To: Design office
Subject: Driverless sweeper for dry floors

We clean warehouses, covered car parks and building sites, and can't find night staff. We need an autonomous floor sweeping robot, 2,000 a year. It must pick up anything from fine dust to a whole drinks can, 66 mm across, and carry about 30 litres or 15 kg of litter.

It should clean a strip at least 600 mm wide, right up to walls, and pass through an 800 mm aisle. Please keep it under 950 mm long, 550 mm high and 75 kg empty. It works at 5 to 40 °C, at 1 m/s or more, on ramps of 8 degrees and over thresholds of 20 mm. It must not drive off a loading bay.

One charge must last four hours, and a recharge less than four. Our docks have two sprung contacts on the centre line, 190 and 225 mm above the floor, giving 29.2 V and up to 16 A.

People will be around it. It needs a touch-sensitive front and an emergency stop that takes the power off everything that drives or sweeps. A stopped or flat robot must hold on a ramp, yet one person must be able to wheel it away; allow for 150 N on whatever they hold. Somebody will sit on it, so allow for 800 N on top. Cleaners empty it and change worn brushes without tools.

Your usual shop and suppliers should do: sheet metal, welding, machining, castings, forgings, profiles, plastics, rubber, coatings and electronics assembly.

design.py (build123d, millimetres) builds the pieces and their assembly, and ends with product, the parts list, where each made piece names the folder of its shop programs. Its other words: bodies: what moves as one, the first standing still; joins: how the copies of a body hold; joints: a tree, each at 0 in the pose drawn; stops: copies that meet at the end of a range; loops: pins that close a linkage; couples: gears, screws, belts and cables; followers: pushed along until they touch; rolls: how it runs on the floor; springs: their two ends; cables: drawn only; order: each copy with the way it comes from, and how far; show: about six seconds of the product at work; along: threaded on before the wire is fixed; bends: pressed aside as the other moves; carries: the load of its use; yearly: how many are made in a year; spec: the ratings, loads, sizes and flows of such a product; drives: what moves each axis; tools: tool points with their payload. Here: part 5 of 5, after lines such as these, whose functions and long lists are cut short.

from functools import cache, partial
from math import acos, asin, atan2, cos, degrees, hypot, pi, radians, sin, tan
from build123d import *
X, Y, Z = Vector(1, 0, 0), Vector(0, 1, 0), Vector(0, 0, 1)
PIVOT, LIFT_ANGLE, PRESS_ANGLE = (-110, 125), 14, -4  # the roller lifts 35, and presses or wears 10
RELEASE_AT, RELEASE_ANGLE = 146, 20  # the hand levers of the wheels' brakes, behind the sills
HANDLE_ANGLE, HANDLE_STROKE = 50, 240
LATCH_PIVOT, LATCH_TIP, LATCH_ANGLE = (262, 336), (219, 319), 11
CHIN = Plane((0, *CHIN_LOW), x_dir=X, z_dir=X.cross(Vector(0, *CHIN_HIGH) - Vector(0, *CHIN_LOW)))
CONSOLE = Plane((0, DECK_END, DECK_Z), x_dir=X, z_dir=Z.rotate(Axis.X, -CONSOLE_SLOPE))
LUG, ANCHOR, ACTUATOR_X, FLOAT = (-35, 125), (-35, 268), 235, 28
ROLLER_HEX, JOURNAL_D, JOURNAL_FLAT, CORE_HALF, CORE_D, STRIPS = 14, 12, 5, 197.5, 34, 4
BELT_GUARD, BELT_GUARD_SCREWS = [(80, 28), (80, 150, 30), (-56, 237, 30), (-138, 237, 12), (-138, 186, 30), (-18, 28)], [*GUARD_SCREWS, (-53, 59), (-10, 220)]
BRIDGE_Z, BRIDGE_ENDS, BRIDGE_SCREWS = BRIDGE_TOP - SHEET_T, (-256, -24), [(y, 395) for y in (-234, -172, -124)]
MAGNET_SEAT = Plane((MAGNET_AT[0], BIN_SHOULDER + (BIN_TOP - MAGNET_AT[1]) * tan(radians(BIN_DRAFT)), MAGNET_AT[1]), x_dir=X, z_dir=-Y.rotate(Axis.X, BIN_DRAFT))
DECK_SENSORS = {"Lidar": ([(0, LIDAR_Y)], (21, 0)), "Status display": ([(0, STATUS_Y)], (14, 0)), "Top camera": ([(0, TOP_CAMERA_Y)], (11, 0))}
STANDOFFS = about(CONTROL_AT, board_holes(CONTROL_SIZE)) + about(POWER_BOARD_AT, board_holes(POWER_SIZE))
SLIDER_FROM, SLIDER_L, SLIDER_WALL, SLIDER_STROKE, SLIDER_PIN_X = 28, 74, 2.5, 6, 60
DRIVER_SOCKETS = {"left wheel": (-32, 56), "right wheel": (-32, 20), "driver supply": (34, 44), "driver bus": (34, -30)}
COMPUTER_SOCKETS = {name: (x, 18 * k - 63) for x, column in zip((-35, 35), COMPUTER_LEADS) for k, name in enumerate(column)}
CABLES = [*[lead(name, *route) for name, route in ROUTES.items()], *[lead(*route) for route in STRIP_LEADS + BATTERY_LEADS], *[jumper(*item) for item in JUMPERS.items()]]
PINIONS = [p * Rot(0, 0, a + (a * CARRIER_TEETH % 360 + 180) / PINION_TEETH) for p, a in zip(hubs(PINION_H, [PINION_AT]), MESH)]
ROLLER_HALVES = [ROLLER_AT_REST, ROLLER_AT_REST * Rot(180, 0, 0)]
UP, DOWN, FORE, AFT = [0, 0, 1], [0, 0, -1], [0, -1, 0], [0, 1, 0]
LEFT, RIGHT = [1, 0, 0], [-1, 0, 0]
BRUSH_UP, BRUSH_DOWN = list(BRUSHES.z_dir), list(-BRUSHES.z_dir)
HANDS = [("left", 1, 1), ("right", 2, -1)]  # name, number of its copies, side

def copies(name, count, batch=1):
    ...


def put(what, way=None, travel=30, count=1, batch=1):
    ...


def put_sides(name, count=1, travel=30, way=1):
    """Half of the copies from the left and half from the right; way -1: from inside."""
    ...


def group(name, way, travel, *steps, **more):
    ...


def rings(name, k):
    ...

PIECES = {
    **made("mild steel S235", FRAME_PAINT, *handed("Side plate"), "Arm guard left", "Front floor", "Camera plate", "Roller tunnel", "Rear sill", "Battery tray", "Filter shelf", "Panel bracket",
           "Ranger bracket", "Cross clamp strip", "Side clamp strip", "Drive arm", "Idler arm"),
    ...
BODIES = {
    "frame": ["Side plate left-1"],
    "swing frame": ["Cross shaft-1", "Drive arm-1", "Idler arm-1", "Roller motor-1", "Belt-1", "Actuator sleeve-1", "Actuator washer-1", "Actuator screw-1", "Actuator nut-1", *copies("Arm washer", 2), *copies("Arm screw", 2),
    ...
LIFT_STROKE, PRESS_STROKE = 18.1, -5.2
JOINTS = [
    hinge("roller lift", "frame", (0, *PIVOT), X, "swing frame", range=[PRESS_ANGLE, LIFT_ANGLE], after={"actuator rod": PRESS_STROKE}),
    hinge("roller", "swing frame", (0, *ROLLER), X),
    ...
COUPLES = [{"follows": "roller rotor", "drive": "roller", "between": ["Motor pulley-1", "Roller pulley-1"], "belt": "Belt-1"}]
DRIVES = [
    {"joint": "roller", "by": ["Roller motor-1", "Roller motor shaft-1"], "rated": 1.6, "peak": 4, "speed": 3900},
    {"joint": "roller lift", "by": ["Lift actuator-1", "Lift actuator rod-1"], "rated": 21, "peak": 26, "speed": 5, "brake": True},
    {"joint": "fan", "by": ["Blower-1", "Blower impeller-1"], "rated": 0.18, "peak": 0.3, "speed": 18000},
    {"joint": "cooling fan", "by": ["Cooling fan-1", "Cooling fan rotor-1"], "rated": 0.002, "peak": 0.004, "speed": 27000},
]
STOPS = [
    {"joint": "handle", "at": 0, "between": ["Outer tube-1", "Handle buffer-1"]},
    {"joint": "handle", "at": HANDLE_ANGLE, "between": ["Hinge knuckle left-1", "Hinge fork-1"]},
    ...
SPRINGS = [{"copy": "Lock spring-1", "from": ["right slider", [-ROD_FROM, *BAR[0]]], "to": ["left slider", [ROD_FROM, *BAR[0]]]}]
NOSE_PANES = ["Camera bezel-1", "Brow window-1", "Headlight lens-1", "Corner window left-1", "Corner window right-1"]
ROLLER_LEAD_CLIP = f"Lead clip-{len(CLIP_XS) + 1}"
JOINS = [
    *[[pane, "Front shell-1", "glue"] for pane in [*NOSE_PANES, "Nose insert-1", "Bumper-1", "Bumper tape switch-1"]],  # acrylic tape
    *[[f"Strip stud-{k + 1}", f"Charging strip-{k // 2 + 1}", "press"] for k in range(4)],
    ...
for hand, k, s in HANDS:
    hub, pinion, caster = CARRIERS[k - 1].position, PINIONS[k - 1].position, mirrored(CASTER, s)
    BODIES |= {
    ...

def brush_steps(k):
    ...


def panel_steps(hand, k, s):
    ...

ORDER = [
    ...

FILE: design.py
    *[put([f"Brush gearmotor-{k}", f"Brush gearmotor shaft-{k}"], BRUSH_UP, 50) for k in (1, 2)], put("Gearmotor screw", BRUSH_DOWN, 30, 8),
    *[step for k in (1, 2) for step in group(f"pinion {k}", BRUSH_DOWN, 40, put([f"Brush pinion-{k}"]), put([f"Pinion set screw-{k}"], Plane(PINIONS[k - 1]).x_dir))],
    put("Brush spindle", BRUSH_DOWN, 40, 2), put("Spindle screw", BRUSH_UP, 20, 6), *brush_steps(1), *brush_steps(2),

    put("Cross shaft", LEFT, 450), put(["Actuator screw-2"], RIGHT, 50), put(["Actuator sleeve-2"], LEFT, 40),
    *group("roller", None, 0, put("Roller shaft"), *put_sides("Roller end cap", travel=40),
           *put_sides("Bearing housing", travel=40), put(rings("Roller", 1), LEFT), put(rings("Roller", 2), RIGHT),
           *[step for k, way in enumerate((Plane(p).y_dir for p in ROLLER_HALVES), 1)
             for step in (*group(f"roller half {k}", way, 80, put([f"Roller core-{k}"]), put("Strip brush", LEFT, 400, STRIPS // 2, k)), put("Core screw", way, 80, 2, k))],
           *group("ramp", RIGHT, 420, put("Ramp"), put("Ramp lip", LEFT, 400), put("Ramp hanger right", RIGHT), put("Ramp screw", RIGHT, 30, 2, 2)),
           put("Ramp hanger left", LEFT), put("Ramp screw", LEFT, 30, 2), path=[[0, -4, 0], [0, 0, -190]]),
    *group("idler", LEFT, 50, put("Idler arm"), put(["Ramp pin-1"], RIGHT), put(["Actuator screw-1"], RIGHT, 50), put(["Actuator sleeve-1"], LEFT, 40), put(["Lift actuator-1", "Lift actuator rod-1"], LEFT, 50),
           put(["Actuator washer-1"], LEFT), put(["Actuator nut-1"], LEFT)),
    put("Housing screw", LEFT, 30, 3), put(["Actuator washer-2"], LEFT), put(["Actuator nut-2"], LEFT),
    *group("roller drive", RIGHT, 140, put("Drive arm"), put(["Ramp pin-2"], LEFT), put(["Roller motor-1", "Roller motor shaft-1"], LEFT), put("Roller motor screw", RIGHT, 30, 3),
           put("Motor pulley", RIGHT), put("Pulley set screw", AFT)),
    *put_sides("Arm washer"), *put_sides("Arm screw"), put("Housing screw", RIGHT, 30, 3, 2),
    put("Side skirt", DOWN, 50, 2), *put_sides("Side clamp strip", 2), *put_sides("Side skirt screw", 4),
    put("Pulley spacer", RIGHT), put("Belt", RIGHT), put("Roller pulley", RIGHT), put("Pulley washer", RIGHT), put("Pulley screw", RIGHT),
    put("Arm guard left", LEFT, 50), put("Guard screw", LEFT, 40, 2), put("Arm guard right", RIGHT, 50), put("Belt guard screw", RIGHT, 40, len(BELT_GUARD_SCREWS)),
    # Each motor is clamped in its block, and its lead laid in the block's open groove, before the block meets the side plate.
    *[step for hand, k, s in HANDS for step in group(f"{hand} drive", X * s, 60, put([f"{name}-{k}" for name in ("Hub motor stator", "Hub motor rotor", "Tyre", "Brake release lever")]),
                                                     put([f"Axle block-{k}"], UP), put([f"Axle cap-{k}"], DOWN), put("Axle cap screw", DOWN, 30, 2, k), put([f"Wheel cap-{k}"], X * s))],
    *put_sides("Axle block screw", 4, way=-1),

    *put_sides("Corner light board"), *put_sides("Lamp screw", 2), put("Bin seal", AFT, 300),
    *group("suction", UP, 130, put("Air chamber"), put("Filter insert", DOWN, 50, 4), put(["Blower-1", "Blower impeller-1"], UP), put("Blower screw", UP, 60, 3)),
    put("Chamber nut", UP, 110, 6), put("Console bar", UP, 90), *put_sides("Console bar screw", 2),
    *group("filter", DOWN, 80, put("Filter frame"), put("Filter pleats", DOWN, 30, 2), put("Filter gasket", UP)), put("Filter thumb screw", DOWN, 50, 4),
    *group("bin", AFT, 310, put("Bin"), put("Bin cheek left", LEFT, 60), put("Bin cheek right", RIGHT, 60), *put_sides("Cheek screw", 4, way=-1),
           put("Bin magnet", MAGNET_SEAT.z_dir), put("Magnet screw", -MAGNET_SEAT.z_dir)),
    *group("nose", FORE, 300, put("Front shell"), put(NOSE_PANES, FORE),
           *group("contacts", CHIN.z_dir, 40, put("Nose insert"),
                  *[step for k in (1, 2) for step in group(f"strip {k}", CHIN.z_dir, 20, put([f"Charging strip-{k}"]), put("Strip stud", CHIN.z_dir, 20, 2, k))],
                  put("Strip nut", -CHIN.z_dir, 20, 4), put("Ring lug", -CHIN.z_dir, 20, 2), put("Lug nut", -CHIN.z_dir, 20, 2)),
           put("Headlight board", AFT), put("Headlight screw", AFT, 20, 2), put("Bumper tape switch", FORE, 130), put("Bumper", FORE, 150)),
    put("Upper shell screw", AFT, 20, 2), *put_sides("Wing screw"),
    *[step for hand in HANDS for step in panel_steps(*hand)],
    put("Exhaust duct", UP, 70), put("Duct screw", UP, 70, 2),

    *group("electronics", UP, 180, put("Electronics tray"), put("Board standoff", DOWN, 20, len(STANDOFFS)), put("Lid nut", DOWN, 20, 4), put([ROLLER_LEAD_CLIP], DOWN), *put_sides("Box seal", way=-1),
           put(["Control board-1", "Power board-1", "Computer-1", "Wheel driver-1"], UP, 70), put("Board screw", UP, 30, len(STANDOFFS)), put("Module screw", DOWN, 20, 6),
           put("Heat sink", DOWN), put("Heat sink screw", DOWN, 40, 4), put(["Cooling fan-1", "Cooling fan rotor-1"], DOWN), put("Cooling fan screw", DOWN, 40, 4)),
    *put_sides("Tray screw", 2, 20, -1), put("Electronics lid", UP, 180), put("Lid screw", UP, 70, 4),
    # The plugs are pushed through the seal's slits, and seated through the lid's windows; the seal then slides down their leads.
    put([*copies("Computer plug", len(COMPUTER_SOCKETS)), *copies("Driver plug", len(DRIVER_SOCKETS)), "Cable seal-1"], UP, 120),
    *[{"put": copies("Edge trim", 2, k), "path": [[0, 0, 14], [-s * 20, 0, 0]]} for _, k, s in HANDS],
    put("Battery", UP, 200), *group("strap", UP, 200, put("Battery strap"), put("Battery pad", DOWN, 160)), put("Strap screw", UP, 170, 4), put("Main plug", FORE),
    *group("bridge", UP, 70, put("Sensor bridge"), put([f"{name}-1" for name in DECK_SENSORS], UP), put("Sensor screw", DOWN, 20, 6), put("Deck grommet", UP, 20, 2)),
    *[{"put": copies("Bridge screw", len(BRIDGE_SCREWS), k), "path": [[-s * 40, 0, 0], [0, 30, 0], [0, 0, 50]]} for _, k, s in HANDS],

    put("Rear cover", UP, 120), put("Rear cover screw", UP, 20, 4),
    *group("deck", UP, 90, put("Deck"), put("Corner light left", RIGHT, 20), put("Corner light right", LEFT, 20), put(["Lidar plinth-1", "Camera ring-1", "Top window-1"], UP),
           put("Antenna", DOWN, 50, 2), put("Deck gasket", DOWN, 50)),
    put("Deck screw", UP, 50, 2),
    *group("console", UP, 80, put("Console"), put(["Screen-1", "Screen frame-1", "Stop button collar-1", "Start button-1"], CONSOLE.z_dir, 40),
           put("Emergency stop button", CONSOLE.z_dir, 50), put(["Stop button nut-1", "Start button nut-1"], -CONSOLE.z_dir, 50)),
    put("Console screw", UP, 50, 4), put("Handle buffer", UP, 20, 2),
    *group("handle", UP, 60, put("Crossbar"), *put_sides("Lock slider", travel=210), put("Lock spring", LEFT, 260), *put_sides("Lock rod", travel=230), put("Slider pin", UP, 40, 2),
           *[step for _, k, s in HANDS for step in group(f"arm {k}", X * s, 40, put([f"Handle collar-{k}"]), put([f"Outer tube-{k}"], FORE, 60))],
           put("Collar screw", AFT, 20, 2), put(["Hinge knuckle left-1", "Hinge knuckle right-1"], FORE, 40), put("Knuckle pin", UP, 40, 2),
           *put_sides("Friction washer", way=-1), *put_sides("Hinge washer"),
           *group("grip", AFT, 340, put("Grip lower"), put("Inner tube", UP, 30, 2), put("Grip screw", DOWN, 20, 2), put("Grip upper", UP),
                  aside={name: [-s * SLIDER_STROKE, 0, 0] for hand, _, s in HANDS for name in BODIES[f"{hand} slider"]}),
           *put_sides("Stop pin")),
    put("Hinge disc spring", UP, 40, 2), *put_sides("Hinge bolt", travel=50),

    *[step for k in (1, 2) for step in group(f"brush {k}", DOWN, 100, put([f"Brush ring-{k}"]), put([f"Side bristles-{k}"], BRUSH_DOWN))],
    put("Brush thumb screw", BRUSH_DOWN, 30, 6),
]

product = {
    "name": "Autonomous floor sweeping robot",
    "yearly": 2000,
    "pieces": PIECES,
    "bodies": BODIES,
    "joins": JOINS,
    "joints": JOINTS,
    "stops": STOPS,
    "loops": [{"between": ["actuator rod", "swing frame"], "at": [ACTUATOR_X, *LUG], "axis": LEFT, "type": "slot", "along": UP}],
    "followers": [{"joint": "right latch", "between": ["Bin latch right-1", "Bin-1"], "toward": -1}],
    "couples": COUPLES,
    "drives": DRIVES,
    "springs": SPRINGS,
    "bends": [["Side bristles-1", "Side bristles-2"]],  # their tips brush through each other on the centre line
    "rolls": {"along": FORE, "wheels": [[f"{hand} {joint}", f"{tyre}-{k}"] for hand, k, _ in HANDS for joint, tyre in (("wheel", "Tyre"), ("caster wheel", "Caster wheel"))]},
    # Rails, all from the 25.6 V 45 Ah battery (BMS and 60 A fuse; the main plug's 60 A poles; lead "battery", 2 x 6 mm2) through the power board:
    #   WHEELS  25.6 V, 12 A, 30 A peak   relays K1 and K2 in series, fuse 30 A -> "driver supply" -> wheel driver -> "left wheel", "right wheel" (3 x 2.5 mm2, Hall, encoder, brake and release switch cores)
    #   SWEEP   25.6 V, 12 A, 25 A peak   relays K3 and K4 in series -> "roller" (10 A), "left brush", "right brush", "blower" (7.5 A each); each motor has its own driver and Hall encoder on CAN
    #   LOGIC   25.6 V, 3.5 A             fuse 5 A, "power switch" -> "computer supply", and "link" to the control board (fuse 3 A; 5 V 0.3 A and 3.3 V 0.1 A converters)
    #   CHARGE  29.2 V, 16 A              "strips", ideal diode, fuse 25 A, relay K5; the dock's voltage is read ahead of the diode, so the bare strips are dead off the dock
    #   SOCKET  29.2 V, 16 A              "charging socket", ideal diode, fuse 20 A; no relay, so that a flat battery can be charged
    #   USB     5 V, 4 A                  from the computer: "lidar", "screen", "status", the six cameras, the two rangers; "speaker" from its amplifier; two antenna leads
    # The coils' supply runs through "pilot", the charging socket's break contact, so no drive has power while the charger's plug is in.
    # "stop": one NC contact of the button feeds the coils of K1 and K3, the other those of K2 and K4 and the lift's bridge, so that either cuts both rails.
    # "bin": the reed switch lies in the coil circuits of K4 and K6, so roller, brushes and blower are dead with the bin out.
    # The control board switches the coils' low sides, reads the button, the bin and the voltage behind each of K1 to K4, and doesn't start if a contact has stayed shut.
    # K6 precharges the drivers through thermistors across K2 and K4 only, and is open at all other times.
    # The controller drops every relay when the computer's heartbeat fails, and its own watchdog does so by a reset.
    # The wheel driver holds the brakes off (2 x 0.4 A); without supply they close, and hold 8 N m a wheel against the 4.6 N m of a full robot on an 8 degree slope.
    # To wheel a dead robot, the lever behind each sill is pulled down; the driver doesn't drive until both are up again.
    # Control board: "lift" (H-bridge 1 A, Hall encoder; the screw locks itself), "headlight", "left lamp", "right lamp" (MOSFETs), "cooling fan" (on with the power switch), "bumper", "start" (inputs),
    # "driver bus", "computer bus" and "battery bus" (CAN; the BMS sends charge, current and temperature, by which the robot docks and K5 is switched).
    # "bumper" is read as a voltage across its end resistor, so a cut lead stops the robot as a touch does.
    "cables": CABLES,
    "order": ORDER,
    "tools": [{"on": "Bin-1", "at": [0, 250, 150], "payload_kg": 15}],  # the bin is 33 litres gross, 12 of them below its weir's crest and its nose
    "carries": [{"on": ["Bin-1"], "newtons": 150}],
    "show": [
        {"light": True, "seconds": 0.3},
        {"move": {"roll": 500, "left brush": -1080, "right brush": 1080, "roller": 1440, "fan": 2880, "cooling fan": 2880}, "seconds": 3, "steady": True},
        {"move": {"roller lift": LIFT_ANGLE, "actuator rod": LIFT_STROKE, "handle": HANDLE_ANGLE, "left slider": SLIDER_STROKE, "right slider": SLIDER_STROKE, "left latch": LATCH_ANGLE}, "seconds": 1.5},
        {"move": {"handle extension": HANDLE_STROKE, "bin": 110, "left brake release": RELEASE_ANGLE, "right brake release": RELEASE_ANGLE}, "seconds": 1.5},
    ],
    # The body is 600 wide; the bristles reach 720.
    "spec": {"size": [None, 840, 490], "grams": 65000, "volts": 25.6, "watts": 250, "run_hours": 4, "loads": [{"joint": "handle", "newtons": 150}]},
}
